We are a limb-fitting service with our own workshop, and we build and repair what our clients wear. We need a breathing-powered prosthetic right hand for teenagers with a below-elbow limb who cannot use a shoulder harness.

1. Quantity: 20 a year.
2. Breath through a tube to the mouth is the only power, at no more than 6 kPa. The tube must reach a mouth 500 mm from the forearm.
3. The hand pinches between index finger and thumb with 9.81 N, measured 60 mm from the finger's root joint.
4. It holds a 0.5 kg object in that pinch.
5. The fingertips open to at least 45 mm. A full closing stroke takes no more than 4 s of blowing.
6. The grip holds when the wearer stops blowing. The hand also opens by breath, and there is a way to release it without breath.
7. The finger and its drive bear 1.31 N m at the finger's root joint without damage.
8. The wearer can turn the hand at the wrist by at least 40° each way from thumb-up, and it stays where it is set with the object held.
9. The complete device weighs no more than 1.0 kg. It measures no more than 500 mm from the middle fingertip to the elbow end.
10. It fits a limb that, over its sock, is 55 mm across at 50 mm from its rounded end and 60 mm across at 75 mm from the end.
11. Wet breath and saliva must not stop it. The air passages open for washing with ordinary hand tools.

**Design reasoning**

**What the pinch asks of a breath**

1. *Loads.* A pinch of 9.81 N at 60 mm is 0.589 N m at the knuckle. The 0.5 kg object weighs 4.9 N and hangs between two pads, so it needs friction of 4.9 / (2 × 9.81) = 0.25. Both tips therefore get silicone pads. The strength case is 1.31 N m.

2. *A turbine, not a bellows.* The hand has room for a lever of about 12 mm at the knuckle. A bellows there must push 0.589 / 0.012 = 49 N, which at 6 kPa takes 8,180 mm², or 102 mm across. It also needs a tight valve to hold its grip. A turbine can use many turns instead of a large area. Smooth discs win over a bladed wheel because they are cut from flat sheet and wipe clean. I design for 2.5 N mm at 2,500 rpm, to be tested.

3. *On the back of the hand.* The forearm has free length before the limb's end, but 75 mm from the wrist it is 63 mm wide outside and 58 mm inside its walls. The turbine housing is 76 mm across. The price is bulk: 101.5 mm across the bolt lugs.

**Air in, air out, and spit**

4. *Rotor.* Nine 50 mm PET discs of 0.8 mm, with eight 0.2 mm gaps, make a stack of 8.8 mm in a chamber of 10.4 mm. An 8 × 5.4 mm nozzle aims at 27 mm radius, just outside the discs. Air spirals inward and leaves through holes near the shaft. A 30.7 mm acetal flange at each end of the stack turns in a 31 mm bore. This 0.15 mm gap seals without rubbing; a lip seal could absorb the whole torque.

5. *Reversing.* Two inlets blow opposite ways round the chamber. The tube goes on one and a plug in the other, and they change places to open the hand. A changeover valve would save this step but puts a moving seal in wet air.

6. *Moisture.* The mouthpiece holds 1.8 mL of spit in a moat round a standpipe. A 1.5 mm drain empties the chamber. Four bolts free the rotor, and one nut frees its discs.

**Torque without running back**

7. *Ratio.* Three spur stages at 97% and a worm at 43% pass 39%. The grip then needs at least 0.589 / (0.0025 × 0.39) = 600:1. A 71.6° stroke in 4 s allows at most 15,000 / 17.9 = 838:1. I take 2 × 3 × 4 × 30 = 720:1.

8. *Worm last.* An all-spur train loses less but runs back when the breath stops, so it needs a brake. The worm's lead angle is 4.6°, below the 6° friction angle I assume, so it locks itself. The 12-tooth pinions are shifted by 0.3 module, which avoids undercut.

9. *Slip clutch.* At 2,500 rpm the discs alone store about 0.2 J, which would wedge the worm when the finger meets the thumb. The second wheel therefore slips between two keyed washers at 16 N mm. Rated torque there is 2.5 × 6 × 0.97² = 14 N mm.

10. *Knuckle budget.*
   - Needed: 0.589 N m. Turbine and gears give 0.70 N m, or 11.7 N at 60 mm. The clutch slips at 0.80 N m, or 13.3 N there. The bare pads meet closer in, on a lever of about 43 mm, so the thumb sees up to 19 N.
   - Worm thrust on the 12 mm wheel radius is 67 N at slip and 109 N at 1.31 N m. A 624 bearing at each end takes it both ways; I estimate half its static rating at 250 N.
   - The finger stands on two 3 mm steel posts. At 1.31 N m their root sees 21.8 N × 51 mm; shared by two posts in plain bending, that is 210 MPa, against some 400 MPa at which drawn stainless pins yield.

11. *Release.* The third wheel is fast on the worm, and its rim stands nearly 4 mm out from under the gearbox cover. Turning it 30° moves the finger 1°, about 1 mm at the pad.

**Hand, wrist and limb**

12. *Hand.* Only the index finger moves; a second driven digit would share the same small torque. The palm and thumb are hollow with a 2.6 mm wall, to save mass.

13. *Wrist.* A 20 mm stud turns in an aluminium ring and is clamped by a radial M4 screw. The object, some 53 mm off the axis, asks for 4.9 × 53 = 260 N mm; the turbine sits on the other side of the axis and takes some of that back. With friction of 0.15 at the groove (8.5 mm radius) and the bore (10 mm), the screw must press with 260 / (0.15 × 18.5) = 94 N, well within an M4.

14. *Socket.* The rigid inner socket is larger than the forearm shell's mouth. One side of the shell is therefore a separate panel, bonded on after the socket is in. Bare, the socket is about 59.5 and 64.4 mm inside where the limb over its sock is 55 and 60 mm, some 4.5 mm too loose. A strip of 2 mm foam on 0.1 mm of adhesive lines it from 47 to 77 mm from the limb's end and takes up 4.2 mm. It weighs about 3 g; a printed wall thicker by as much would add some 39 g.

15. *Tube.* It is 900 mm long, with at least 560 mm from the forearm strap to the mouth and 80 mm to draw through for the second inlet. Copper wires taped along it keep its bends. The wrist's turn is counted from thumb-up: 45° each way from the 10° palm-down roll in which the hand lies on the bench would reach only 35° toward palm-up. In wear some 270 mm of tube lie between casing and strap, 193 mm as drawn and the 80 mm drawn through. With the hand 45° either way from thumb-up, the two ends of that length are at most 196 mm apart, or 251 mm on the second inlet.

**How 20 a year are made**

- Hand body and index finger: resin printed. Moulds for such shapes make no sense at 20 a year.
- Turbine casing and lids: ABS prints, with bores, faces and bearing seats machined, since a printed seat is not true enough.
- Forearm shell, panel, socket and mouthpiece: PETG prints.
- Gearbox frame and cover: milled aluminium.
- Shafts and worm: turned stainless steel with ground journals; pinions hobbed.
- Wheels: brass for the first two, phosphor bronze for the third and the worm wheel.
- Discs and clutch washers: laser cut. Rotor flanges: milled.
- Pads and plug: pressed silicone.
- Bought: seven 683, one 684 and two 624 bearings, clutch spring, shims, dowels, inserts, screws, tube, wire, tape, straps and the socket's foam strip.

**Assembly and service**

1. Press the wheels on the first layshaft and worm. Build the clutch and set it to 16 N mm.
2. Press the bearings into frame and cover. Fit the shafts in the frame, the worm last and held aside to pass the second wheel. Close the cover.
3. Press the finger's two posts into the worm wheel and pin the wheel in the frame's fork.
4. Screw the wrist stud and gearbox into the hand. Bond the finger on its posts and pull on the pads.
5. Fit the coupling, standoffs and lower lid, then bearing spring, casing, rotor and upper lid.
6. Put the socket in the shell and bond the panel. Fit the wrist ring, then the hand.
7. Fit plug, tube, mouthpiece, wires and straps. Stick the foam strip round the inside of the socket.

For washing, only the four housing bolts and the rotor nut come out; the rotor nut goes back with fresh thread-locker.

**Check against the brief**

1. Quantity: met; no process needs a production run.
2. Breath only: met. Torque at 6 kPa: to be tested. Tube reach: met, at least 560 mm.
3. Pinch: 11.7 N calculated at rated torque, to be tested. An easy blow, estimated at 1.2 N mm, gives only 5.6 N; 9.81 N takes 2.1 N mm. If 6 kPa doesn't give that, the nozzle and discs must change.
4. 0.5 kg: to be tested with wet pads; needs friction of 0.25.
5. Opening: met, about 53 mm. Stroke: 71.6° / 20.8°/s = 3.4 s of blowing, to be tested. I estimate 5 to 8 L of air, so about three breaths with pauses between. The 3.4 s leave out the rotor's run-up, about 0.7 s in each breath at 2.5 N mm; whether its faster running without load makes that up must be worked out before release.
6. Holding and both releases: to be tested, because they depend on the worm's friction.
7. 1.31 N m: to be tested. Posts and worm bearings bear it by calculation; the worm teeth and the finger's bond are not proven, and still need their own sums.
8. Wrist: 45° each way from thumb-up by calculation, which covers the 40° asked; the tube has some 270 mm for a distance of at most 251 mm. That slack and the clamp's hold are to be tested.
9. Mass: to be tested; 0.82 kg is budgeted, but I estimate close to 1.0 kg with solid prints. The parts' masses must be added up first and, if they pass 1.0 kg, the lids' solid spigots hollowed. Length: met, about 440 mm.
10. Limb: size met. Within its foam strip the socket is about 59.5 − 4.2 = 55.3 mm and 64.4 − 4.2 = 60.2 mm across at the two places, for 55 and 60 mm over the sock. The hold is to be tested.
11. Washing: met. Running wet: to be tested.

Weak spots: changing from closing to opening takes the other hand. The clutch sits before the worm, so it does not protect the finger from outside knocks. The wearer must not lean on the finger, since I estimate that 50 N at its tip, or 480 MPa in the posts, could already bend them, and that 100 N uses up the worm bearings' static rating. This ban is still to be put to the buyer; if it can't stand, posts and bearings must be stronger.

design.py (build123d, millimetres) builds the pieces and their assembly, and ends with product, the parts list, where each made piece names the folder of its shop programs. Its other words: bodies: what moves as one, the first standing still; joins: how the copies of a body hold; joints: a tree, each at 0 in the pose drawn; holds_by: the pair that keeps a setting, or hand, or load; lifted: off the floor for this move; flexible: thin and springy; stops: copies that meet at the end of a range; couples: gears, screws, belts and cables; order: each copy with the way it comes from, and how far; show: about six seconds of the product at work; beside: lies by the product; tube: a soft hose that may be pinched shut; slings: cloth or cord fast to two bodies; in_place: wound, tied or threaded where it sits; yearly: how many are made in a year; spec: the ratings, loads, sizes and flows of such a product; turn: leaves its place by turning; drives: what moves each axis; tools: tool points with their payload; tolerances: datums, sizes and fits that matter, by piece. Part 1 of 3:

FILE: design.py
"""Breathing-powered prosthetic hand: a Tesla turbine closes the index finger through three spur stages and a worm."""

import math
from functools import cache

from build123d import *


# ---------------------------------------------------------------- pose
AXIS_HEIGHT = 37.3
HAND_ROLL = 10  # palm-down, as it lies on the bench
WRIST_RANGE = (-45 - HAND_ROLL, 45 - HAND_ROLL)  # 45 each way from thumb-up, which the slack of the tube allows
KNUCKLE_RANGE = (-14, 57.6)  # from the stop pin to the thumb

# ---------------------------------------------------------------- hand: X to the fingertips, Y to the thumb side, Z out of its back
CUFF_D, CUFF_L, CUFF_FACETS = 50, 25, 32
PALM = [  # X, then twelve (Y, Z) round the section, from the back over the thumb side
    (14, [(0, 22.5), (12, 19.5), (19.5, 11), (22, 0), (18, -11), (10, -16), (2, -17), (-6, -17), (-13, -15), (-20, -6), (-21, 5), (-12, 18)]),
    (25, [(0, 24), (13, 22), (22, 12.5), (24, 0), (19, -12), (10, -17), (2, -18), (-6, -18), (-14, -16), (-22, -7), (-22.5, 6), (-13, 19)]),
    (37, [(0, 22.5), (14, 22), (23.5, 13), (25.5, 0), (21, -13), (12, -20), (2, -20.5), (-7, -20), (-16, -18), (-24, -8), (-24, 5), (-14, 17.5)]),
    (50, [(0, 20.5), (15, 20.5), (25.5, 14), (28.5, 1), (25, -14), (15, -23), (3, -23), (-8, -21), (-20, -20), (-28, -9), (-27, 4), (-16, 15.5)]),
    (64, [(0, 18.5), (16, 18.5), (27, 14), (31.5, 1), (28, -16), (18, -26), (5, -24), (-8, -19), (-22, -20), (-32, -10), (-30, 2), (-18, 13)]),
    (76, [(0, 16), (16, 16.5), (27.5, 12.5), (32, 1), (29, -15), (19, -25), (6, -21), (-8, -16), (-23, -19), (-34, -11), (-33, 0), (-19, 10.5)]),
    (88, [(0, 13), (15, 13), (26, 10.5), (31.5, 1), (28, -11), (18, -18), (5, -16), (-8, -15.5), (-24, -18), (-34.7, -12), (-33.7, -2), (-19, 8)]),
    (100, [(0, 10), (13, 9.5), (23, 7), (29, 0), (25, -9), (16, -13), (4, -15), (-9, -17), (-24, -18.5), (-34.6, -14), (-33.7, -4), (-19, 5)]),
    (110, [(0, 5), (8, 4), (13, 1), (15, -3), (13, -9), (8, -12), (1, -14), (-10, -16), (-23, -18), (-33, -16), (-32, -7), (-17, 0)]),
    (118, [(-2, -4), (1, -4), (3, -5), (4, -7), (3, -9), (1, -10), (-3, -11), (-11, -13), (-21, -15), (-28, -15), (-27, -12), (-13, -7)]),
]
MIDDLE = [(92, 0, 0, 7), (108, -0.5, -4, 8.5), (118, -0.5, -6.5, 8), (129, -0.5, -8, 7.5), (143, 0, -11, 7.8), (157, 1, -16.5, 7), (167, 2, -22, 6.7), (177.5, 3, -27, 6.1)]  # X, Y, Z, radius
RING = [(92, -15, -3, 6.5), (110, -16, -7.5, 7), (126, -16, -11, 6.8), (142, -16, -14, 7), (156, -15, -20.5, 6.7), (167, -14, -27.5, 6.4)]
LITTLE = [(86, -26, -6, 5.5), (104, -29, -10, 5.7), (119, -29, -14, 5.7), (131, -28.3, -20.5, 5.7), (141, -26.3, -29, 5.6)]
THUMB = [(30, 4, -2, 9), (44, 9, -10, 12.5), (58, 13.5, -19, 14), (72, 16.5, -28.5, 12.8), (84, 17.5, -34.5, 10.3)]
THUMB_BLEND = 10
THUMB_TIP = ((96, 18, -41), 31, [(0, 8.7), (6, 7.5), (12, 5.5)])  # last joint, its angle to X, (distance, radius) along it
INDEX = [(4, 0, 0.5, 7), (11, 0, -0.3, 7.4), (20.5, 0, -2, 8.2), (33, 0, -2.2, 7.2), (40.5, 0, -3, 6.9)]  # from the knuckle
INDEX_TIP = ((45.5, 0, -7), 55, [(0, 6.7), (6, 6.7), (12, 6.4)])
PAD_WALL, PAD_STRETCH = 1.2, 0.2
PAD_BEAD = (3, 0.9)  # distance from the rim, radius: it sits in a groove round the tip
HAND_WALL, HOLLOW_X, THUMB_HOLLOW = 2.6, (14, 104), (44, 86)  # the wall, and from X to X of the hollows in palm and thumb
HOLLOW_MOUTH, POCKET_WALL, POCKET_PLAY, WHEEL_PLAY = 18, 2.8, 0.3, 0.7  # the pocket is shut off from the hollow, and drains by the knuckle window
VENT_D, VENT_R = 4, 13.5  # second way out for the resin, under the wrist stud
CUFF_INSERT, POCKET_INSERT, INSERT_PLAY, INSERT_BOSS = (4, 6.3, 8), (3, 4.6, 6), 0.2, (10, 10)  # thread, over the knurl, length; room for epoxy; the boss's diameter and depth
KNUCKLE = (105.5, 17)  # X, Y
ROTOR = (68, 2)
KNUCKLE_WINDOW = [(86.5, -20.8), (88, -9), (98.5, -4.5), (100, 2), (102, 14), (120, 14), (120, -20.8)]  # X, Z

# ---------------------------------------------------------------- gearbox: axes as the hand's, from the rotor axis
MODULE, PINION_TEETH, WHEEL_TEETH, SHIFT, BACKLASH = 0.5, 12, (24, 36, 48), 0.3, 0.04
PINION_D = MODULE * (PINION_TEETH + 2 + 2 * SHIFT)
CENTRES = [MODULE * (PINION_TEETH + z) / 2 for z in WHEEL_TEETH]
GEAR_W, GEAR_Z = 2.5, (6.2, 10.5, 13.9)
GEAR_BORES, PRESS = (4, 4, 6), 0.025  # first and third wheel: H7/s6, reamed and ground
THIRD_HUB = (10, 3.5)  # diameter and length, under the wheel
# Slip clutch: a wave spring squeezes the brass second wheel between two keyed steel washers with 12 N, so only its two flat, greased rings slip.
# The nut is set for 16 N mm, which is 0.8 N m at the knuckle and 13 N at the pad. The worm frees again with 1.1 N mm at the rotor, an easy blow, or 2.5 if it runs dry.
# Release without breath: the third wheel, fast on the worm, stands out from under the cover as a thumbwheel; 5 N turn it, and 30 degrees lift the pad by 1.
CLUTCH_TORQUE = 0.016  # N m
CLUTCH_WASHER, CLUTCH_RELIEF = (4.1, 12, 0.5), (8, 0.2)  # bore, outside, thickness; diameter and depth within the wheel's rings
CLUTCH_FLAT, CLUTCH_FLAT_PLAY = 1.6, 0.1  # from the axis of the shaft
CLUTCH_SPRING, CLUTCH_FREE = (4.4, 5.8, 1.7), 3.5  # bore, outside, fitted height; free height: 0.1 of wear takes 6% off the setting
CLUTCH_NUT, CLUTCH_PITCH, CLUTCH_PLAY = (4, 7, 2), 0.5, 0.03  # thread, across flats, height; the wheel's play on its seat
CLUTCH_Z = GEAR_Z[1] - CLUTCH_WASHER[2]
WORM_MODULE, WORM_PITCH_D, WORM_L, WORM_WHEEL_TEETH, WORM_BACKLASH = 0.8, 10, 12, 30, 0.1
WORM_LEAD = math.pi * WORM_MODULE
WORM_D, WORM_ROOT_D = WORM_PITCH_D + 2 * WORM_MODULE, WORM_PITCH_D - 2.5 * WORM_MODULE
WORM_GAP = WORM_LEAD / 2 + 0.06 - 2.5 * WORM_MODULE * math.tan(math.radians(20))  # width of the groove's floor
LEAD_ANGLE = math.degrees(math.atan(WORM_MODULE / WORM_PITCH_D))  # 4.6 degrees: it locks itself
WORM_CENTRES = (WORM_PITCH_D + WORM_MODULE * WORM_WHEEL_TEETH) / 2
SECTOR_PITCH_R = WORM_MODULE * WORM_WHEEL_TEETH / 2
SECTOR_D, SECTOR_W, SECTOR_FLAT, SECTOR_PLAY = WORM_MODULE * (WORM_WHEEL_TEETH + 3), 7.4, 9, 0.1
THROAT_D, THROAT_R, CROWN, FOOT_LEAN = WORM_MODULE * (WORM_WHEEL_TEETH + 2), 4, 0.005, 0.04  # the teeth wrap round the worm and bear on a line; their ends are eased by the crown
SECTOR_GAPS = [(8 + k) * 360 / WORM_WHEEL_TEETH for k in range(12)]  # from the posts: no teeth where the worm never comes
SECTOR_NOTCH = [(1.3, 6, 3.5), (16, 6, 0), (16, 20, 0), (1.3, 20, 0)]
POST_D, POST_L, POST_PITCH, POST_DEPTH, POST_ANGLE = 3, 20, 5.2, 5, 6
STOP_D, STOP_L, STOP_R, STOP_SLOT, STOP_ARC = 3, 16, 6.2, 5.3, (115, 186.5)  # the arc is measured from the posts
BUFFER_D, BUFFER_L = 5, 7  # on the stop pin: it softens the knock until the clutch slips
PIVOT = Vector(KNUCKLE[0] - ROTOR[0], KNUCKLE[1] - ROTOR[1])
WORM_AT = PIVOT - Vector(WORM_CENTRES, 0)
LAY1_ANGLE = 30
LAY1_AT = Vector(CENTRES[0], 0).rotate(Axis.Z, LAY1_ANGLE)
LAY_SPAN = WORM_AT - LAY1_AT
LAY2_AT = LAY1_AT + (LAY_SPAN.normalized() * CENTRES[1]).rotate(Axis.Z, -math.degrees(math.acos((CENTRES[1] ** 2 + LAY_SPAN.length**2 - CENTRES[2] ** 2) / (2 * CENTRES[1] * LAY_SPAN.length))))
SHAFTS = [Vector(0, 0), LAY1_AT, LAY2_AT, WORM_AT]
MESH_ANGLES = [math.degrees(math.atan2((b - a).Y, (b - a).X)) for a, b in zip(SHAFTS, SHAFTS[1:])]
SMALL_BEARING, LARGE_BEARING, WORM_BEARING = (3, 7, 3, 4.3), (4, 9, 4, 5.6), (4, 13, 5, 6.9)  # 683, 684 and 624: bore, outside, width, inner ring
SEAT_PRESS, JOURNAL_PRESS, RING_SLIDE = 0.012, 0.003, 0.01  # the middles of N7 and k5: one ring of each bearing is pressed and the other slides, so no press force crosses the balls
SMALL_SEAT, WORM_SEAT = ((bearing[1] - SEAT_PRESS, bearing[2]) for bearing in (SMALL_BEARING, WORM_BEARING))  # diameter, depth
SMALL_RELIEF, WORM_RELIEF, RELIEF_DEPTH, END_PLAY, BREAK = 5.5, 10, 0.3, 0.05, 0.2
PLATE_T, FLOOR_Z, COVER_Z = 4, 5.5, 17
BACK_Z = FLOOR_Z - PLATE_T
BLOCK_X, BLOCK_Y, FOOT_Z, CHEEK_R = 12.5, (7, 24), -20.5, 5.5
BLOCK_END = PIVOT.X + CHEEK_R
WORM_ROOM_D, THRUST_Z, SLOT_R, SLOT_X, SLOT_Z = 13.5, -12, 25, 49.5, 1
WORM_MOUTH_D, WORM_MOUTH_AT = 6.6, WORM_AT + Vector(5.5, 0)  # it takes away the feather edge between the worm's room and the slot
PLATE_EDGE = [(-5.5, 19, 3), (-15, 10, 4), (-22, 10, 3)]  # X, Y, corner radius
FRAME_OUTLINE = [(BLOCK_END, BLOCK_Y[0], 0), (BLOCK_END, BLOCK_Y[1], 0), (BLOCK_X, BLOCK_Y[1], 0), (8, 19, 4), *PLATE_EDGE, (-22, -20, 4), (25.5, -20, 4), (25.5, BLOCK_Y[0], 4)]
COVER_OUTLINE = [(29, 27.7, 8.5), (8, 19, 6), *PLATE_EDGE, (-22, -12, 3), (3, -17.5, 3), (15, -17.5, 3), (25.5, -2, 5), (29, 6, 5)]  # its lobe over the worm leaves the thumbwheel's rim nearly 4 proud
COVER_BOSSES, INPUT_HOLE = [(SHAFTS[0], 5.5, 1.2), (WORM_AT, 16, 2.5)], 3.4  # place, diameter, height: the cover's seats are blind to the wet exhaust, and the input leaves by a lip under the coupling
CHEEK_OUTLINE = [(BLOCK_X, FLOOR_Z, 0), (BLOCK_END, FLOOR_Z, CHEEK_R), (BLOCK_END, -CHEEK_R, CHEEK_R), (34, -CHEEK_R, 3.5), (34, -11, 2), (31.5, -17.5, 1), (19, FOOT_Z, 1), (BLOCK_X, FOOT_Z, 0)]  # X, Z
PILLARS = [[(-5.5, 12, 2), (7.3, 12, 1), (7.3, 19, 1), (-5.5, 19, 3)], [(-22, -12, 3), (-15, -13.5, 2), (-15, 10, 1), (-22, 10, 3)], [(1.5, -17, 3), (15.5, -17, 3), (15.5, -10.5, 3), (1.5, -10.5, 3)]]
COVER_SCREWS, DOWELS = [(-2, 15.5), (-18.5, -3), (5, -13.8)], [(-18.5, -8.5), (12, -13.8)]
DOWEL_D, DOWEL_L, DOWEL_DEPTH, DOWEL_FIT, DOWEL_PLAY = 2.5, 8, 4.5, 0.02, 0.02
HAND_SCREWS, HAND_SCREW_Z = [(4.5, 19, 10), (-18.5, 10, 16)], 10.5  # X, Y of the pillar's face, screw length; they only locate the frame, at 0.15 N m
FLOOR_SCREWS, FLOOR_SCREW_L, FLOOR_HOLE = [(-18, -16.5), (21.5, -16.5)], 10, 3.4  # they hold the frame's far side down on inserts in the hand
HAND_SCREW_GRIP, HAND_TAP_DEPTH, COVER_TAP_DEPTH, COVER_HOLE, COVER_COUNTERSINK = 5.5, 8.2, 5.5, 2.9, 5.6
SQUARE, SQUARE_L, COUPLING_D, COUPLING_L, COUPLING_Z, COUPLING_PLAY = 2.1, 4, 6, 8, 22.7, 0.2  # the square keeps its corners on the input's journal; the sleeve floats, and forgives 0.25 of offset
COUPLING_MOUTH = 4.2  # a countersink leads the rotor's square in
# shafts: (diameter, from Z, to Z)
SMALL_JOURNAL, LARGE_JOURNAL, WORM_JOURNAL = SMALL_BEARING[0] - RING_SLIDE, LARGE_BEARING[0] + JOURNAL_PRESS, WORM_BEARING[0] - RING_SLIDE
LOWER_JOURNAL, UPPER_JOURNAL = (SMALL_JOURNAL, FLOOR_Z - 2.8, FLOOR_Z + END_PLAY), (SMALL_JOURNAL, COVER_Z - END_PLAY, COVER_Z + 2.8)
PINION_Z = [(6, 9), (GEAR_Z[0] + GEAR_W, 13.3), (GEAR_Z[1] + GEAR_W + CLUTCH_WASHER[2], 16.5)]
INPUT_SHAFT = [LOWER_JOURNAL, (4, LOWER_JOURNAL[2], PINION_Z[0][0]), (PINION_D, *PINION_Z[0]), (4, PINION_Z[0][1], UPPER_JOURNAL[1]), (SMALL_JOURNAL, UPPER_JOURNAL[1], 26.5)]
WHEEL_SEATS = (GEAR_BORES[0] + PRESS, GEAR_BORES[1] - CLUTCH_PLAY, GEAR_BORES[2] + PRESS)
LAYSHAFTS = [[LOWER_JOURNAL, (WHEEL_SEATS[k], LOWER_JOURNAL[2], PINION_Z[k + 1][0]), (PINION_D, *PINION_Z[k + 1]), (4, PINION_Z[k + 1][1], UPPER_JOURNAL[1]), UPPER_JOURNAL] for k in (0, 1)]
WORM_SHAFT = [  # a 624 at each end takes the thrust: 67 N when the clutch slips, and half its static rating with 50 N on the fingertip
    (WORM_JOURNAL, THRUST_Z - 4.8, THRUST_Z), (6, THRUST_Z, -WORM_L / 2), (WORM_D, -WORM_L / 2, WORM_L / 2), (7.5, WORM_L / 2, GEAR_Z[2] - THIRD_HUB[1]),
    (WHEEL_SEATS[2], GEAR_Z[2] - THIRD_HUB[1], UPPER_JOURNAL[1]), (WORM_JOURNAL, UPPER_JOURNAL[1], COVER_Z + 4.8)]
WORM_CHAMFERS = {2: 1.5}
PIN_D, PIN_HEAD, PIN_DIMPLE, PIN_CHAMFERS = 4, (9, 2.5), (2.5, 1), {0: 0.3, 2: 0.4}
KNUCKLE_PIN = [(PIN_D - 0.04, -16.8, -5), (PIN_D + PRESS, -5, 0), (PIN_HEAD[0], 0, PIN_HEAD[1])]

# ---------------------------------------------------------------- turbine: Z from its face toward the hand
STANDOFF_D, STANDOFF_L, STANDOFF_R, STANDOFF_ANGLE = 7, 10.5, 11.5, 75
TURBINE_Z = COVER_Z + PLATE_T + STANDOFF_L
HOUSING_D, HOUSING_H, FLANGE_T = 76, 35, 3
LUG_PCD, LUG_D, LUG_ANGLE, LUG_ROOT, BOLT_HOLE, BOLT_L = 90, 11.5, 30, (30, 11), 5.5, 45
PLENUM_D, CHAMBER_Z = 60, 14.5  # the plenum that fits this housing
SPIGOT_D, SPIGOT_LEAD = PLENUM_D - 0.04, 0.5  # both spigots are machined with their bearing seats and share one bore: the bearings stay within 7 minutes of arc
DISC_D, DISC_T, DISCS, DISC_GAP, SPACER_D = 50, 0.8, 9, 0.2, 10
DISC_PORT_D, DISC_PORT_R, DISC_SEAT, DISC_FLAT, DISC_PLAY = 5, 7.7, 5, 2, 0.1
STACK_H = DISCS * DISC_T + (DISCS - 1) * DISC_GAP
SIDE_GAPS = (0.6, 1)  # under and over the stack: sheet that is 8% over still leaves 0.4
STACK_Z = CHAMBER_Z + SIDE_GAPS[0]
STACK_TOP = STACK_Z + STACK_H
CHAMBER_TOP = STACK_TOP + SIDE_GAPS[1]
EXHAUST_D, EXHAUST_R, EXHAUST_ROOM_D, EXHAUST_ROOM_Z = (4.5, 6), 9, 31, (10, 30.4)  # in the lower lid and in the upper one
ROTOR_FLANGE_D, ROTOR_FLANGE_T = EXHAUST_ROOM_D - 0.3, 2.5  # a flange at each end of the stack turns clear in its lid's bore: a gap seal that the stack's height doesn't change
ROTOR_FLANGE_HOLE = (DISC_SEAT, DISC_FLAT + 0.15, 0.8)  # diameter, flat, corner radius
DRAIN_D, DRAIN_ANGLE, DRAIN_Z = 1.5, 270, CHAMBER_Z + 1  # each blow drives what the discs fling off out at the little finger's side
MOUNT_Z, MOUNT_HOLE, MOUNT_ROOM, MOUNT_WASHER, MOUNT_SCREW_L = 5.3, 5, 7.4, (3.2, 7, 0.5), 20
STANDOFF, STANDOFF_BORE = [(STANDOFF_D, -STANDOFF_L, 0), (MOUNT_HOLE - 0.05, 0, MOUNT_Z - 0.05)], 3.2  # its sleeve takes the screw's load, and the lid is only nipped
# The upper bearing is pressed into a blind seat and locates the rotor. The lower one slides in its lid on a spring of 3.3 N, which takes up
# the housing's tolerance and squeeze. The rotor lifts out, and one nut frees discs and flanges for washing, away from both bearings.
BEARING_SPRING, BEARING_SPRING_FREE, BEARING_SPRING_COILS = (8.6, 0.6, 4), 7, 2  # outside, wire, fitted length
UPPER_SEAT, LOWER_SEAT = (SMALL_BEARING[1] - 0.03, SMALL_BEARING[2]), (LARGE_BEARING[1] + RING_SLIDE, LARGE_BEARING[2] + BEARING_SPRING[2])  # diameter, depth
ROTOR_LIP = 4  # it closes round the shaft under the spring, so the wet air leaves by the exhaust holes and not through the bearing
ROTOR_BEARING_Z = (EXHAUST_ROOM_Z[0] - LARGE_BEARING[2], EXHAUST_ROOM_Z[1])
SEAT_Z, SLINGER_Z = (STACK_Z - ROTOR_FLANGE_T, STACK_TOP + ROTOR_FLANGE_T - 0.3), EXHAUST_ROOM_Z[0] + 0.6  # the collar under the discs throws drops off the lower bearing
ROTOR_SHAFT = [
    (ROTOR_LIP - 0.4, -4.4, ROTOR_BEARING_Z[0]), (LARGE_JOURNAL, ROTOR_BEARING_Z[0], EXHAUST_ROOM_Z[0]), (5.4, EXHAUST_ROOM_Z[0], SLINGER_Z), (SPACER_D - 0.5, SLINGER_Z, SEAT_Z[0]),
    (DISC_SEAT - 0.02, *SEAT_Z), (4, SEAT_Z[1], ROTOR_BEARING_Z[1]), (SMALL_JOURNAL, ROTOR_BEARING_Z[1], ROTOR_BEARING_Z[1] + 2.8)]
ROTOR_CHAMFERS = {0: 0.6, 1: 0.1}
ROTOR_RELIEF = (3.1, 1.1)  # diameter and width behind the M4 thread
STUB_D, STUB_BORE, STUB_ROOT_R, INLET_Z = 11, 8.6, 35, 22
NOZZLE, NOZZLE_AIM_R, NOZZLE_Z, NOZZLE_L, DUCT_BEND = (8, 5.4, 2), 27, 20.5, 18, 4.5  # high, wide, corner radius: 40 mm2; the bend runs so far each side of the stub's root
NOSE_D, NOSE_L, STUB_BLEND = 10.4, 3, 1  # both stubs are smooth, so that one hand pulls the tube off with some 10 N
INLETS = [(162, 0, 13, 1), (76, 38, 16, -1)]  # angle, lean, length, sense of the swirl: closing, opening
INLET_COLLAR = (15, 5)  # diameter and length, at the root of the closing stub
PLUG_KNOB, PLUG_STAND = (13.5, 3.5), 3.2  # the knob stands on a neck, whose shoulder stops on the stub
PLUG_SHANK, PLUG_HOLLOW = (STUB_BORE + 0.5, 7), (4.5, 6)  # diameter, length: soft and hollow, it presses on the bore with 0.2 MPa however hard it is pushed

# ---------------------------------------------------------------- wrist and forearm: X to the elbow
STUD_FLANGE_D, STUD_FLANGE_T, STUD_SUNK, STUD_D, STUD_L, STUD_BORE, STUD_PCD = 44, 4, 3, 20, 20, 8, 32
STUD_GROOVE, STUD_PLAY, STUD_HOLE, STUD_COUNTERSINK = (17, 4.4), 0.1, 4.5, 9.4
STUD_CHAMFERS = {0: 0.4, 1: 1}
WRIST_GAP = STUD_FLANGE_T - STUD_SUNK
RING_D, RING_L, RING_SHOWN, RING_BREAKS, SHELL_TAP_DEPTH = 48, 37, 12.5, (0.6, 0.5), 7
RING_SEAM = (1.3, 0.5, 0.3)  # a fine line round the ring: from its face, wide, deep
HUB_L, SKIRT_BORE = 22, 44  # beyond its hub the ring is a skirt that spreads the bending load in the shell
SET_SCREW_X, SET_SCREW_ANGLE, SET_SCREW_L, NUT_SEAT_R, NUT_SEAT_D = 8, 152, 20, 23.4, 10
SHELL_SCREW_X, SHELL_SCREW_ANGLES, SHELL_SCREW_R, SHELL_SCREW_L = 19, (115, 235, 355), 26.4, 8
SHELL_WALL, SHELL_PLAY, LINER_WALL, LINER_GAP = 2.5, 0.3, 2.4, 0.3
FOREARM = [  # X, Y0, Y1, Z0, Z1
    (WRIST_GAP + RING_SHOWN, -26.5, 26.5, -26.5, 26.5), (30, -27.5, 28.5, -28, 28), (50, -27.5, 31.5, -30, 29.5), (75, -28, 35, -31.5, 31), (100, -28.5, 37.5, -33, 32.5),
    (125, -28, 40, -34.5, 33.5), (150, -27.5, 42, -35, 34.5), (175, -27, 44, -35.3, 35.7), (198, -26, 52, -36.5, 39), (214, -25, 59, -36.5, 41), (227, -22, 63, -33, 42),
    (238, -15, 62, -24, 42), (248, -9, 56, -12, 42), (260, -2, 44, -3, 42)]
SHELL_TILT, SHELL_BRIM_R, LINER_TILT, LINER_BRIM_R = -7, 0.4, 2, 0.7  # on the outer side the socket's brim stands above the shell's
SHELL_TRIM = [(174.5, 50), (177, 36), (182, 30), (190, 26.8), (205, 26.2), (220, 27.3), (231, 25.7), (241, 19.3), (249, 7.8), (256, -5.5)]  # X, Z
LINER_TRIM = [(187, 52), (189.5, 41), (194, 34.5), (203, 31.3), (220, 31), (233, 29), (245, 22), (254, 9), (261, -7.5)]
PANEL_AT = (168, 12)  # X, Y: the shell's outer side at the elbow is bonded on after the rigid socket is in; its seam is filled and painted
LINER_END = [(112, 6, 14, -4, 4), (116, -2, 22, -12, 12), (126, -10, 30, -20, 20), (142, -18, 35, -27, 27)]  # round the end of the limb
LINER_FROM, LINER_FLARE = 160, (184, 202)  # it lies on the shell from here; its brim flares from X to X
LINING_X, LINING_T, LINING_GLUE = (161, 191), 2, 0.1  # a foam strip takes up the socket's play over the sock, from X to X
BRIM_FLARE = {0: (-0.4, 0), 30: (-1.4, 0), 60: (7, 5), 90: (0, 5)}  # angle round the section from the outer side: how far it goes out and up

# ---------------------------------------------------------------- breathing tube, in the product's frame
TUBE_D, TUBE_BORE, TUBE_GRIP, TUBE_STRETCH = 13, 10, 8, 0.8  # its ends stretch 10% over their spigots, and are drawn most of the way
TUBE_WAY = [(-3, 51, 67), (31, 52, 68), (66, 49, 66), (104, 47.5, 60.5), (148, 47, 53), (168, 49, 50), (187, 56, 44), (209, 75, 34), (225, 98, 25), (233, 135, 17), (227, 182, 11), (216, 228, 9), (207, 272, 7.1), (201, 316, 6.9), (195.5, 362, 6.9), (189, 412, 6.9)]
TUBE_WAY += [(180, 455, 6.9), (158, 495, 6.9), (120, 522, 6.9), (72, 533, 7), (20, 528, 8), (-37, 514, 10.6)]
TAPE_T = 0.35
TAPES = [(0.5, 13), (27, 47), (50, 73), (119, 154), (224, 247), (288, 314), (372, 469), (503, 576), (680, 710), (830, 872)]  # from, to along the tube
WIRE_D, TWIST_PITCH = 1.1, 9
PLAIN_WIRE = [(15, -50), (70, -45), (118, -35), (152, -50), (195, -70), (240, -60), (300, -20), (380, 20), (450, 30), (572, 35), (868, 35)]  # distance along the tube, angle from its top
TWISTED_WIRE = [(51, 135), (75, 135), (98, 125), (118, 15), (152, -5), (195, -35), (240, -20), (300, 20), (380, 60), (450, 70), (572, 75), (868, 75)]
MOUTH_SPIGOT, MOUTH_L, MOUTH_END, MOUTH_WALL, BARB_D = 12, 45, (20, 11, 7), 1.6, 11.5
TRAP_D, TRAP_Z, STANDPIPE_L, STANDPIPE_BELL = 22, (4, 7, 20), 15, 0.6  # a spit trap of 1.8 mL: its floor, and from Z to Z of its full width
STRAP_T, STRAP_X, STRAP_TAB = 2, (160.5, 177), [(161.5, -24, 2), (161.5, -14, 15), (157, 4, 20), (159, 27, 2), (181.5, 27, 2), (182, 6, 20), (176.5, -13, 15), (176.5, -24, 2)]  # the tab from above: X, Y, radius
STRAP_TAIL, STRAP_EYE = ((161.5, 176.5), 9, 3), (177.4, 5.7, 2)  # the tail comes out of a slot in the tab: its X, the slot's Y, its end's Z; the slot's eye: X, Y, diameter
LOOP_AT, LOOP_W, LOOP_TAB = (192, 184), 30, 55  # upper-arm strap: X, Y; its tab begins at this X
LOOP = [(102, 0, 3), (0, 0, 15), (0, 46, 24), (50, 49, 45), (102, 9, 4)]  # X, Z, radius
BUCKLE = (79, 103, 35, 5)  # from X, to X, wide, high

ARM = Location((0, 0, AXIS_HEIGHT))
HAND = ARM * Rot(HAND_ROLL, 0, 0) * Plane((0, 0, 0), (-1, 0, 0), (0, 1, 0)).location
GEARBOX = HAND * Pos(*ROTOR)
TURBINE = GEARBOX * Pos(0, 0, TURBINE_Z)
ALONG_Y = Rot(-90, 0, 0)  # a piece's Z along the knuckle axis
SECTOR = GEARBOX * Pos(PIVOT) * ALONG_Y * Rot(0, 0, POST_ANGLE)
FINGER = HAND * Pos(*KNUCKLE)
ALONG_X = Plane.YZ.location  # a piece's Z along the wrist axis
PITCH = {2.5: 0.45, 3: 0.5, 4: 0.7, 5: 0.8}


# ================================================================ sketches and sections
def polar(r, angle, z=0):
    return Vector(r, 0, z).rotate(Axis.Z, angle)


def radial(r, angle, z):
    """A place on a round piece, with Z pointing out of it."""
    return Plane(polar(r, angle, z), (0, 0, 1), polar(1, angle)).location


def outline(corners, plane=Plane.XY):
    """A face within corners (u, v, radius)."""
    arcs = []
    for before, (u, v, r), after in zip([corners[-1], *corners], corners, [*corners[1:], corners[0]]):
        p = Vector(u, v)
        a, b = (Vector(before[:2]) - p).normalized(), (Vector(after[:2]) - p).normalized()
        half = math.acos(a.dot(b)) / 2
        arcs.append((p + a * r / math.tan(half), p + (a + b).normalized() * (r / math.sin(half) - r), p + b * r / math.tan(half)))
    edges = [Edge.make_three_point_arc(*arc) for arc, corner in zip(arcs, corners) if corner[2]]
    edges += [Edge.make_line(a[2], b[0]) for a, b in zip(arcs, [*arcs[1:], arcs[0]]) if (a[2] - b[0]).length > 1e-6]
    return plane * Face(Wire(edges))


def half_section(points):
    """A face to revolve about Z, from (radius, z)."""
    return Face(Wire.make_polygon([(r, 0, z) for r, z in points]))


def shaft_profile(steps, chamfers=None):
    """(radius, z) along a stepped shaft, with every outside corner broken."""
    points, sizes = [], [0, *(s[0] for s in steps), 0]
    for k, (d, z0, z1) in enumerate(steps):
        c = (chamfers or {}).get(k, BREAK)
        points += [(d / 2 - c, z0), (d / 2, z0 + c)] if d - sizes[k] > 2 * c else [(d / 2, z0)]
        points += [(d / 2, z1 - c), (d / 2 - c, z1)] if d - sizes[k + 2] > 2 * c else [(d / 2, z1)]
    return points


def solid_section(profile):
    return half_section([(0, profile[0][1]), *profile, (0, profile[-1][1])])


def sleeve_section(bore, outside, z0, z1, inner=BREAK, outer=BREAK):
    r, big = bore / 2, outside / 2
    points = [(r, z0 + inner), (r + inner, z0), (big - outer, z0), (big, z0 + outer), (big, z1 - outer), (big - outer, z1), (r + inner, z1), (r, z1 - inner)]
    return half_section(dict.fromkeys(points))


def bored(steps, lead=BREAK, point=False):
    """A hole to subtract, down from z = 0: steps of (diameter, depth), a lead-in, and the drill's point."""
    r, profile, top = steps[0][0] / 2, [], -lead
    for d, depth in steps:
        profile += [(d / 2, top), (d / 2, -depth)]
        top = -depth
    tip = top - point * steps[-1][0] / 2 / math.tan(math.radians(59))
    return Solid.revolve(half_section(dict.fromkeys([(0, 0), (r + lead, 0), *profile, (0, tip)])), 360, Axis.Z)


def tapped(d, depth):
    return bored([(d, depth), (d - PITCH[d], depth + 3 * PITCH[d])], 0, True)


def keyed_hole(d, flat, corner=0):
    """A round hole with a flat on X."""
    with BuildSketch() as hole:
        Circle(d / 2)
        with Locations((flat, 0)):
            Rectangle(d, d, align=(Align.MIN, Align.CENTER), mode=Mode.SUBTRACT)
        if corner:
            fillet(hole.vertices(), corner)
    return hole.face()


def gear_outline(module, teeth, shift, backlash):
    """Involute teeth of 20 degrees, one of them on X."""
    pitch = module * teeth / 2
    base, root, tip = pitch * math.cos(math.radians(20)), pitch - (1.25 - shift) * module, module * (teeth / 2 + 1 + shift)
    roll = lambda r: math.degrees(math.tan(a := math.acos(min(base / r, 1))) - a)
    half = lambda r: math.degrees((math.pi / 2 + 2 * shift * math.tan(math.radians(20)) - backlash / module) / teeth) + roll(pitch) - roll(r)
    radii, step, edges = [root + (tip - root) * k / 5 for k in range(6)], 360 / teeth, []
    for a in (k * step for k in range(teeth)):
        edges += [
            Edge.make_spline([polar(r, a - half(r)) for r in radii]),
            Edge.make_three_point_arc(polar(tip, a - half(tip)), polar(tip, a), polar(tip, a + half(tip))),
            Edge.make_spline([polar(r, a + half(r)) for r in radii[::-1]]),
            Edge.make_three_point_arc(polar(root, a + half(root)), polar(root, a + step / 2), polar(root, a + step - half(root))),
        ]
    return Face(Wire(edges))


def loop(points):
    return Face(Wire([Edge.make_spline([Vector(p) for p in points], periodic=True, parameters=list(range(len(points) + 1)))]))


def oval(x, y0, y1, z0, z1, inset=0, lip=0):
    """A section across X; lip, from 0 to 1, lifts its crown and flares its outer side as at the socket's brim."""
    points = []
    for angle in range(-90, 270, 30):
        a, (out, up) = math.radians(angle), BRIM_FLARE.get(angle, (0, 0))
        points.append((x, (y0 + y1) / 2 + ((y1 - y0) / 2 - inset) * math.cos(a) + lip * out, (z0 + z1) / 2 + ((z1 - z0) / 2 - inset) * math.sin(a) + lip * up))
    return loop(points)


def faired(rows, step):
    """Rows at even steps, on a smooth curve through the given ones."""
    runs = [math.dist(a, b) for a, b in zip(rows, rows[1:])]
    rates = [[(v - u) / h for u, v in zip(a, b)] for a, b, h in zip(rows, rows[1:], runs)]
    slopes = [rates[0], *([(p * k + q * h) / (h + k) for p, q in zip(a, b)] for a, b, h, k in zip(rates, rates[1:], runs, runs[1:])), rates[-1]]
    out, count = [], round(sum(runs) / step)
    for i in range(count + 1):
        s, k = i * sum(runs) / count, 0
        while k < len(runs) - 1 and s > runs[k]:
            s, k = s - runs[k], k + 1
        t, h = s / runs[k], runs[k]
        out.append([(1 + 2 * t) * (1 - t) ** 2 * a + t * (1 - t) ** 2 * h * p + t * t * (3 - 2 * t) * b + t * t * (t - 1) * h * q for a, b, p, q in zip(rows[k], rows[k + 1], slopes[k], slopes[k + 1])])
    return out


def tip_place(tip):
    """The last joint of a digit, with Z along it."""
    return Pos(*tip[0]) * Rot(0, 90 + tip[1], 0)


def digit(rows, tip=None):
    """Round sections along a finger, closed by a dome."""
    if tip:
        rows = [*rows, *((*(tip_place(tip) * Pos(0, 0, s)).position, r) for s, r in tip[2])]
    end, r = Vector(rows[-1][:3]), rows[-1][3]
    way = (end - Vector(rows[-2][:3])).normalized()
    rows = faired([*rows, *((*(end + way * r * math.sin(math.radians(a))), r * math.cos(math.radians(a))) for a in (30, 55, 72, 86))], 3)
    sections = []
    for k, row in enumerate(rows):
        way = (Vector(rows[min(k + 2, len(rows) - 1)][:3]) - Vector(rows[max(k - 2, 0)][:3])).normalized()
        up = way.cross(Vector(0, 1, 0)).normalized()
        sections.append(loop([Vector(row[:3]) + (up * math.sin(a) - up.cross(way) * math.cos(a)) * row[3] for a in (j * math.pi / 4 for j in range(8))]))
    return sections


def belt(*circles):
    """The face within a band drawn anticlockwise round circles (centre, radius)."""
    pairs = [(Vector(a), r1, Vector(b), r2) for (a, r1), (b, r2) in zip(circles, [*circles[1:], circles[0]])]
    leaves = [math.degrees(math.atan2((b - a).Y, (b - a).X) - math.acos((r1 - r2) / (b - a).length)) for a, r1, b, r2 in pairs]
    edges = []
    for (a, r1, b, r2), arrive, leave in zip(pairs, [leaves[-1], *leaves], leaves):
        edges.append(Edge.make_three_point_arc(*(a + polar(r1, arrive + t * ((leave - arrive) % 360)) for t in (0, 0.5, 1))))
        edges.append(Edge.make_line(a + polar(r1, leave), b + polar(r2, leave)))
    return Face(Wire(edges))


def grown(face, amount):
    return Face(face.outer_wire().offset_2d(amount))


# ================================================================ hand
def tip_diameter(stage):
    return MODULE * (WHEEL_TEETH[stage] + 2 - 2 * SHIFT)


def gearbox_room(play):
    """What the gearbox sweeps as it goes into the back of the hand."""
    with BuildPart() as room:
        extrude(grown(outline(FRAME_OUTLINE, Plane.XY.offset(BACK_Z - play + POCKET_PLAY)), play), 40, dir=(0, 0, 1))
        with Locations((BLOCK_X - play, BLOCK_Y[0] - play, FOOT_Z - play)):
            Box(45, BLOCK_Y[1] - BLOCK_Y[0] + 2 * play, 60, align=Align.MIN)
        for stage in (1, 2):
            with Locations(SHAFTS[stage + 1] + Vector(0, 0, GEAR_Z[stage] - WHEEL_PLAY - play)):
                Cylinder(tip_diameter(stage) / 2 + WHEEL_PLAY + play, 20, align=(Align.CENTER, Align.CENTER, Align.MIN))
        if play > POCKET_PLAY:  # the side wall beside the fork stays solid
            with Locations((BLOCK_X - play, BLOCK_Y[1], FOOT_Z - play)):
                Box(45, 15, 60, align=Align.MIN)
        else:
            for x, y, _ in HAND_SCREWS:  # pads that the screws draw the pillars against
                with Locations((x, y, BACK_Z)):
                    Box(5, 2 * play, 40, align=(Align.CENTER, Align.MIN, Align.MIN), mode=Mode.SUBTRACT)
    return Pos(*ROTOR) * room.part


def bead(tip):
    """Section of the bead inside a pad."""
    (s0, r0), (s1, r1) = tip[2][:2]
    return Plane.XZ * Pos(r0 + (r1 - r0) * (PAD_BEAD[0] - s0) / (s1 - s0), PAD_BEAD[0]) * Face(Wire.make_circle(PAD_BEAD[1]))


def tip_groove(tip):
    return tip_place(tip) * Solid.revolve(Rot(0, 0, 25) * bead(tip), 360, Axis.Z)


def insert_hole(insert):
    d, outside, length = insert
    return bored([(outside + INSERT_PLAY, length), (d + 0.4, length + 2)])


def hand_screw_place(x, y, length):
    return Pos(x, y + length - HAND_SCREW_GRIP, HAND_SCREW_Z) * ALONG_Y


STUD_SCREWS = [polar(STUD_PCD / 2, 45 + 90 * k) for k in range(4)]
STUD_IN_HAND = Pos(STUD_SUNK, 0, 0) * Rot(0, -90, 0)
POCKET_INSERTS = [Pos(*ROTOR) * Pos(x, y, BACK_Z) for x, y in FLOOR_SCREWS]

PALM_STRETCH = 3.5  # X counts so many times in spacing the sections
PALM_ROWS = [(row[0] / PALM_STRETCH, list(zip(row[1::2], row[2::2]))) for row in faired([(PALM_STRETCH * x, *(c for p in points for c in p)) for x, points in PALM], 18)]


def palm_section(x, points, inset=0):
    ring = [Vector(x, y, z) for y, z in points]
    return loop([p + (b - a).cross(Vector(1, 0, 0)).normalized() * inset for a, p, b in zip([ring[-1], *ring], ring, [*ring[1:], ring[0]])])


@cache
def make_hand_body():
    with BuildPart() as hollow:
        loft([palm_section(x, points, HAND_WALL) for x, points in PALM_ROWS if HOLLOW_X[0] <= x < HOLLOW_X[1]])
        loft(digit([(x, y, z, r - HAND_WALL) for x, y, z, r in THUMB if THUMB_HOLLOW[0] <= x < THUMB_HOLLOW[1]]))
        add(gearbox_room(POCKET_WALL), mode=Mode.SUBTRACT)
        for screw in HAND_SCREWS:
            with Locations(Pos(*ROTOR) * hand_screw_place(*screw)):
                Cylinder(5, 30, mode=Mode.SUBTRACT)
        with Locations(*POCKET_INSERTS):
            Cylinder(INSERT_BOSS[0] / 2, 2 * INSERT_BOSS[1], mode=Mode.SUBTRACT)
    with BuildPart() as hand:
        loft([palm_section(*row) for row in PALM_ROWS])
        loft(digit(THUMB, THUMB_TIP))
        fillet(hand.edges(Select.NEW), THUMB_BLEND)
        add(tip_groove(THUMB_TIP), mode=Mode.SUBTRACT)
        for finger in (MIDDLE, RING, LITTLE):
            loft(digit(finger))
        with BuildSketch(Plane.YZ):
            RegularPolygon(CUFF_D / 2, CUFF_FACETS, major_radius=False)
        extrude(amount=CUFF_L)
        chamfer(hand.faces().sort_by(Axis.X)[0].edges(), 0.5)
        add(gearbox_room(POCKET_PLAY), mode=Mode.SUBTRACT)
        extrude(outline([(x, z, 0) for x, z in KNUCKLE_WINDOW], Plane.XZ.offset(-KNUCKLE[1])), 20, dir=(0, 1, 0), mode=Mode.SUBTRACT)
        add(max(hollow.solids(), key=lambda s: s.volume), mode=Mode.SUBTRACT)
        with Locations(Rot(0, -90, 0)):
            add(bored([(STUD_FLANGE_D + 0.3, STUD_SUNK), (HOLLOW_MOUTH, HOLLOW_X[0] + 2)], 0.4), mode=Mode.SUBTRACT)
        with Locations(*(STUD_IN_HAND * Pos(p) for p in STUD_SCREWS)):
            add(insert_hole(CUFF_INSERT), mode=Mode.SUBTRACT)
        with Locations(*POCKET_INSERTS):
            add(insert_hole(POCKET_INSERT), mode=Mode.SUBTRACT)
        with Locations(STUD_IN_HAND * Pos(VENT_R, 0)):
            add(bored([(VENT_D, HOLLOW_X[0])]), mode=Mode.SUBTRACT)
        for screw in HAND_SCREWS:
            with Locations(Pos(*ROTOR) * hand_screw_place(*screw) * Pos(0, 0, 12)):
                add(bored([(4.9, 12), (2.9, 13 + screw[2] - HAND_SCREW_GRIP)], 0), mode=Mode.SUBTRACT)
    return hand.part


POSTS = [Pos(SECTOR_FLAT, side * POST_PITCH / 2, 0) * Rot(0, 90, 0) for side in (-1, 1)]  # on the wheel's flat


@cache
def make_index_finger():
    on_wheel = ALONG_Y * Rot(0, 0, POST_ANGLE)
    with BuildPart() as finger:
        loft(digit(INDEX, INDEX_TIP))
        add(tip_groove(INDEX_TIP), mode=Mode.SUBTRACT)
        with Locations(on_wheel):
            Box(2 * (CHEEK_R + 0.6), 30, 30, mode=Mode.SUBTRACT)
            Box(2 * SECTOR_FLAT, 30, SECTOR_W + 0.3, mode=Mode.SUBTRACT)
        with Locations(*(on_wheel * post * Rot(180, 0, 0) for post in POSTS)):
            add(bored([(POST_D + 0.2, POST_L - POST_DEPTH + 1)], 0.3), mode=Mode.SUBTRACT)
    return finger.part


def thimble(tip, grow):
    """Half section of a fingertip, grown by so much."""
    side = [Vector(r + grow, 0, s) for s, r in tip[2]]
    s, r = tip[2][-1]
    dome = [Vector((r + grow) * math.cos(a), 0, s + (r + grow) * math.sin(a)) for a in (math.pi / 6, math.pi / 3, math.pi / 2)]
    skin = Edge.make_spline(side + dome, [(side[1] - side[0]).normalized(), Vector(-1, 0, 0)])
    return Face(Wire([skin, Edge.make_line(dome[-1], (0, 0, 0)), Edge.make_line((0, 0, 0), side[0])]))


def pad_room(tip):
    return thimble(tip, -PAD_STRETCH) - bead(tip)


def tip_pad(tip):
    with BuildPart() as pad:
        revolve(thimble(tip, PAD_WALL), Axis.Z)
        revolve(pad_room(tip), Axis.Z, mode=Mode.SUBTRACT)
    return pad.part


def make_index_pad():
    return tip_pad(INDEX_TIP)


def make_thumb_pad():
    return tip_pad(THUMB_TIP)


# ================================================================ gearbox
STANDOFFS = [polar(STANDOFF_R, STANDOFF_ANGLE + 90 * k) for k in range(4)]
STOP_AT = PIVOT - Vector(STOP_R, 0)


def make_gearbox_frame():
    with BuildPart() as frame:
        extrude(outline(FRAME_OUTLINE, Plane.XY.offset(BACK_Z)), PLATE_T, dir=(0, 0, 1))
        for pillar in PILLARS:
            extrude(outline(pillar, Plane.XY.offset(FLOOR_Z)), COVER_Z - FLOOR_Z, dir=(0, 0, 1))
        with Locations((PIVOT.X, BLOCK_Y[0], BACK_Z)):
            Box(10, 20, PLATE_T, align=Align.MIN, mode=Mode.SUBTRACT)
        extrude(outline(CHEEK_OUTLINE, Plane.XZ.offset(-BLOCK_Y[0])), BLOCK_Y[1] - BLOCK_Y[0], dir=(0, 1, 0))
        with Locations(Pos(SLOT_X, PIVOT.Y, SLOT_Z) * ALONG_Y):
            Cylinder(SLOT_R, SECTOR_W + SECTOR_PLAY, mode=Mode.SUBTRACT)
        with Locations(*(p + Vector(0, 0, FLOOR_Z) for p in SHAFTS[:3])):
            add(bored([SMALL_SEAT, (SMALL_RELIEF, PLATE_T)]), mode=Mode.SUBTRACT)
        for at, d in ((WORM_AT, WORM_ROOM_D), (WORM_MOUTH_AT, WORM_MOUTH_D)):
            with Locations(at + Vector(0, 0, FLOOR_Z)):
                add(bored([(d, FLOOR_Z - THRUST_Z)], 0), mode=Mode.SUBTRACT)
        with Locations(WORM_AT + Vector(0, 0, THRUST_Z)):
            add(bored([WORM_SEAT, (WORM_RELIEF, WORM_SEAT[1] + RELIEF_DEPTH)]), mode=Mode.SUBTRACT)
        with Locations(*((x, y, FLOOR_Z) for x, y in FLOOR_SCREWS)):
            add(bored([(FLOOR_HOLE, PLATE_T)], 0), mode=Mode.SUBTRACT)
        with Locations(*((x, y, COVER_Z) for x, y in COVER_SCREWS)):
            add(tapped(2.5, COVER_TAP_DEPTH), mode=Mode.SUBTRACT)
        with Locations(*((x, y, COVER_Z) for x, y in DOWELS)):
            add(bored([(DOWEL_D - DOWEL_FIT, DOWEL_DEPTH + 0.5), (DOWEL_D - 0.1, DOWEL_DEPTH + 1.2)], point=True), mode=Mode.SUBTRACT)
        with Locations(*(Pos(x, y, HAND_SCREW_Z) * ALONG_Y for x, y, _ in HAND_SCREWS)):
            add(tapped(2.5, HAND_TAP_DEPTH), mode=Mode.SUBTRACT)
        for at, d in ((PIVOT, PIN_D), (STOP_AT, STOP_D - DOWEL_FIT)):
            with Locations(Pos(at.X, BLOCK_Y[1]) * ALONG_Y):
                add(bored([(d, BLOCK_Y[1] - BLOCK_Y[0])]), mode=Mode.SUBTRACT)
    return frame.part


def make_gearbox_cover():
    with BuildPart() as cover:
        extrude(outline(COVER_OUTLINE), PLATE_T, dir=(0, 0, 1))
        for at, d, high in COVER_BOSSES:
            with Locations(at + Vector(0, 0, PLATE_T)):
                Cylinder(d / 2, high, align=(Align.CENTER, Align.CENTER, Align.MIN))
        with Locations(*(Pos(p) * Rot(180, 0, 0) for p in SHAFTS[:3])):
            add(bored([SMALL_SEAT, (SMALL_RELIEF, SMALL_SEAT[1] + RELIEF_DEPTH)]), mode=Mode.SUBTRACT)
        with Locations(Pos(WORM_AT) * Rot(180, 0, 0)):
            add(bored([WORM_SEAT, (WORM_RELIEF, WORM_SEAT[1] + RELIEF_DEPTH)]), mode=Mode.SUBTRACT)
        with Locations(SHAFTS[0]):
            Hole(INPUT_HOLE / 2)
        with Locations(*(Pos(p) * Rot(180, 0, 0) for p in DOWELS)):
            add(bored([(DOWEL_D + DOWEL_PLAY, PLATE_T)]), mode=Mode.SUBTRACT)
        with Locations(*((x, y, PLATE_T) for x, y in COVER_SCREWS)):
            CounterSinkHole(COVER_HOLE / 2, COVER_COUNTERSINK / 2, counter_sink_angle=90)
        with Locations(*STANDOFFS):
            Hole(3 / 2)
    return cover.part

def pinion_shaft(steps):
    d, z0, z1 = steps[2]
    with BuildPart() as shaft:
        revolve(solid_section(shaft_profile([*steps[:2], (4.6, z0, z1), *steps[3:]], {2: 0.5})), Axis.Z)
        extrude(Pos(0, 0, z0) * gear_outline(MODULE, PINION_TEETH, SHIFT, BACKLASH), z1 - z0, dir=(0, 0, 1))
    return shaft.part


def square_flats(z0):
    """What is milled away round a coupling square."""
    with BuildSketch(Plane.XY.offset(z0)) as flats:
        Circle(4)
        Rectangle(SQUARE, SQUARE, mode=Mode.SUBTRACT)
    return flats.sketch


def make_input_pinion():
    with BuildPart() as shaft:
        add(pinion_shaft(INPUT_SHAFT))
        extrude(square_flats(INPUT_SHAFT[-1][2] - SQUARE_L), SQUARE_L, mode=Mode.SUBTRACT)
    return shaft.part


def make_first_layshaft():
    return pinion_shaft(LAYSHAFTS[0])


def make_second_layshaft():
    d, z0, z1 = LAYSHAFTS[1][1]
    with BuildPart() as shaft:
        add(pinion_shaft(LAYSHAFTS[1]))
        with Locations((CLUTCH_FLAT, 0, z0)):
            Box(d, d, z1 - z0, align=(Align.MIN, Align.CENTER, Align.MIN), mode=Mode.SUBTRACT)
    return shaft.part


def make_clutch_washer():
    bore, outside, thick = CLUTCH_WASHER
    with BuildPart() as washer:
        Cylinder(outside / 2, thick, align=(Align.CENTER, Align.CENTER, Align.MIN))
        extrude(keyed_hole(bore, CLUTCH_FLAT + CLUTCH_FLAT_PLAY), thick, dir=(0, 0, 1), mode=Mode.SUBTRACT)
    return washer.part


def spur_wheel(stage, relief=None, hub=None):
    top = GEAR_W + (hub[1] if hub else 0)
    with BuildPart() as wheel:
        extrude(gear_outline(MODULE, WHEEL_TEETH[stage], -SHIFT, BACKLASH), GEAR_W, dir=(0, 0, 1))
        if hub:
            revolve(solid_section(shaft_profile([(hub[0], 1, top)])), Axis.Z)
        if relief:
            with Locations(Pos(0, 0, GEAR_W), Rot(180, 0, 0)):
                add(bored([relief], 0), mode=Mode.SUBTRACT)
        with Locations((0, 0, top)):
            add(bored([(GEAR_BORES[stage], top)], 0), mode=Mode.SUBTRACT)
        chamfer(wheel.edges().filter_by(GeomType.CIRCLE).sort_by(SortBy.RADIUS)[:2], BREAK)
    return wheel.part


def make_first_wheel():
    return spur_wheel(0)


def make_second_wheel():
    return spur_wheel(1, relief=CLUTCH_RELIEF)


def make_third_wheel():
    return spur_wheel(2, hub=THIRD_HUB)


def make_worm():
    """Single start, right hand; the groove passes +X at z = 0."""
    reach = WORM_D / 2 + 0.2
    flank = WORM_GAP / 2 + (reach - WORM_ROOT_D / 2) * math.tan(math.radians(20))
    groove = half_section([(WORM_ROOT_D / 2, -WORM_GAP / 2), (reach, -flank), (reach, flank), (WORM_ROOT_D / 2, WORM_GAP / 2)])
    turn = Solid.sweep(groove, Wire([Edge.make_helix(WORM_LEAD, WORM_LEAD, WORM_PITCH_D / 2)]), is_frenet=True)
    with BuildPart() as worm:
        revolve(Rot(0, 0, 45) * solid_section(shaft_profile(WORM_SHAFT, WORM_CHAMFERS)), Axis.Z)
        for k in range(-3, 3):
            add(Pos(0, 0, k * WORM_LEAD) * turn, mode=Mode.SUBTRACT)
    return worm.part


def sector_outline():
    with BuildSketch() as blank:
        Circle(SECTOR_D / 2)
        with Locations((SECTOR_FLAT, 0)):
            Rectangle(SECTOR_D, SECTOR_D, align=(Align.MIN, Align.CENTER), mode=Mode.SUBTRACT)
        add(outline(SECTOR_NOTCH), mode=Mode.SUBTRACT)
    return blank.face()


def stop_slot():
    with BuildSketch() as slot:
        SlotArc(Edge.make_circle(STOP_R, Plane.XY, *STOP_ARC), STOP_SLOT)
    return slot.face()


def wheel_flank(side, z):
    """One side of a tooth gap on X, at a height z: where the worm's flank touches as the wheel rolls past it. Its foot runs straight to the root, clear of the worm's edge."""
    lean, rise = math.tan(math.radians(20)), WORM_LEAD / math.tau
    root, rim, points = math.sqrt((WORM_PITCH_D / 2 + 1.25 * WORM_MODULE) ** 2 - z**2), WORM_CENTRES - SECTOR_D / 2, []
    for x in (root + (rim - root) * k / 7 for k in range(1, 8)):  # from the worm's axis toward the wheel
        r = math.hypot(x, z)
        thread = side * (WORM_LEAD / 4 + WORM_BACKLASH / 2 + CROWN * (2 * z / SECTOR_W) ** 2 - (r - WORM_PITCH_D / 2) * lean) + rise * math.atan2(z, x)
        touch = (x - WORM_PITCH_D / 2) / (side * lean * x / r + rise * z / r**2)
        points.append(Vector(WORM_CENTRES - x, touch, z).rotate(Axis.Z, math.degrees((thread - touch) / SECTOR_PITCH_R)))
    return Edge.make_spline([Vector(WORM_CENTRES - root, points[0].Y - side * FOOT_LEAN, z), *points])


def tooth_gap():
    """Sections through one gap, from face to face and a little beyond."""
    sections = []
    for z in (k * (SECTOR_W + 0.2) / 8 for k in range(-4, 5)):
        left, right = wheel_flank(1, z), wheel_flank(-1, z)
        sections.append(Face(Wire([right, Edge.make_line(right @ 1, left @ 1), left, Edge.make_line(left @ 0, right @ 0)])))
    return sections


def make_worm_wheel():
    """A part-circle wheel; the finger's two posts stand on its flat."""
    with BuildPart() as gap:
        loft(tooth_gap())
    with BuildPart() as wheel:
        extrude(sector_outline(), SECTOR_W / 2, both=True)
        Torus(THROAT_D / 2 + THROAT_R, THROAT_R, mode=Mode.SUBTRACT)
        with Locations(*(Rot(0, 0, angle) for angle in SECTOR_GAPS)):
            add(gap.part, mode=Mode.SUBTRACT)
        with Locations((0, 0, SECTOR_W / 2)):
            add(bored([(PIN_D, SECTOR_W)]), mode=Mode.SUBTRACT)
        extrude(stop_slot(), SECTOR_W, both=True, mode=Mode.SUBTRACT)
        with Locations(*POSTS):
            add(bored([(POST_D - DOWEL_FIT, POST_DEPTH + 0.2), (POST_D - 0.1, POST_DEPTH + 0.8)], point=True), mode=Mode.SUBTRACT)
    return wheel.part


def make_knuckle_pin():
    with BuildPart() as pin:
        revolve(solid_section(shaft_profile(KNUCKLE_PIN, PIN_CHAMFERS)), Axis.Z)
        with Locations((0, 0, PIN_HEAD[1])):
            add(bored([PIN_DIMPLE], 0, True), mode=Mode.SUBTRACT)
    return pin.part


def make_coupling():
    with BuildPart() as sleeve:
        revolve(solid_section(shaft_profile([(COUPLING_D, 0, COUPLING_L)])), Axis.Z)
        with BuildSketch():
            Rectangle(SQUARE + COUPLING_PLAY, SQUARE + COUPLING_PLAY)
        extrude(amount=COUPLING_L, mode=Mode.SUBTRACT)
        with Locations((0, 0, COUPLING_L)):
            CounterSinkHole(SQUARE / 2, COUPLING_MOUTH / 2, counter_sink_angle=90)
    return sleeve.part


# ================================================================ turbine
LUGS = [polar(LUG_PCD / 2, LUG_ANGLE + 90 * k) for k in range(4)]


def housing_outline():
    with BuildSketch() as plan:
        Circle(HOUSING_D / 2)
        with PolarLocations(0, 4, LUG_ANGLE):
            add(belt(((LUG_ROOT[0], 0), LUG_ROOT[1]), ((LUG_PCD / 2, 0), LUG_D / 2)))
        fillet([v for v in plan.vertices() if abs(Vector(v).length - HOUSING_D / 2) < 0.01], 2)
    return plan.sketch


def inlet_place(inlet, along=None):
    """On the axis of an inlet stub, at its end or so far from its root, with Z pointing out."""
    angle, lean, length, _ = inlet
    return Pos(polar(STUB_ROOT_R, angle)) * radial(length if along is None else along, angle + lean, INLET_Z)


def duct(inlet):
    """Sections from a stub's round bore, through an easy bend, to the nozzle, which meets the plenum on a tangent."""
    angle, lean, _, sense = inlet
    inward, aim = polar(1, angle + lean + 180), polar(1, angle + 180 - sense * math.degrees(math.asin(NOZZLE_AIM_R / STUB_ROOT_R)))
    bore, sections = STUB_BORE - 0.2, []
    for t in (k / 4 for k in range(5)):
        z, high, wide, corner = (a + (b - a) * t * t * (3 - 2 * t) for a, b in zip((INLET_Z, bore, bore, bore / 2 - 0.1), (NOZZLE_Z, *NOZZLE)))
        across = Plane(polar(STUB_ROOT_R, angle, z) + (aim * t**2 - inward * (1 - t) ** 2) * DUCT_BEND, (0, 0, 1), inward * (1 - t) + aim * t)
        sections.append(outline([(u * high / 2, v * wide / 2, corner) for u, v in ((1, 1), (-1, 1), (-1, -1), (1, -1))], across))
    return sections, aim


DRAIN = radial(HOUSING_D / 2 + 1, DRAIN_ANGLE, DRAIN_Z)
DRAIN_L = (HOUSING_D - PLENUM_D) / 2 + 2


def make_casing():
    collar = [(INLET_COLLAR[0] / 2, -1), (INLET_COLLAR[0] / 2, INLET_COLLAR[1]), (STUB_D / 2, INLET_COLLAR[1])]
    with BuildPart() as casing:
        extrude(Pos(0, 0, FLANGE_T) * housing_outline(), HOUSING_H - 2 * FLANGE_T)
        for inlet, root in zip(INLETS, (collar, [(STUB_D / 2, -2)])):
            with Locations(inlet_place(inlet, 0)):
                add(Solid.revolve(solid_section([*root, (STUB_D / 2, inlet[2] - NOSE_L), (NOSE_D / 2, inlet[2])]), 360, Axis.Z))
            fillet(casing.edges(Select.NEW), STUB_BLEND)
        with Locations((0, 0, HOUSING_H / 2)):
            Cylinder(PLENUM_D / 2, HOUSING_H, mode=Mode.SUBTRACT)
        chamfer([e for e in casing.edges().filter_by(GeomType.CIRCLE) if abs(e.radius - PLENUM_D / 2) < 0.01], SPIGOT_LEAD)
        with Locations(*LUGS):
            Hole(BOLT_HOLE / 2)
        for inlet in INLETS:
            sections, aim = duct(inlet)
            loft(sections, mode=Mode.SUBTRACT)
            extrude(sections[-1], NOZZLE_L, dir=aim, mode=Mode.SUBTRACT)
            with Locations(inlet_place(inlet)):
                add(bored([(STUB_BORE, inlet[2] - DUCT_BEND)], 0, True), mode=Mode.SUBTRACT)
        with Locations(DRAIN):
            add(bored([(DRAIN_D, DRAIN_L)], 0), mode=Mode.SUBTRACT)
    return casing.part
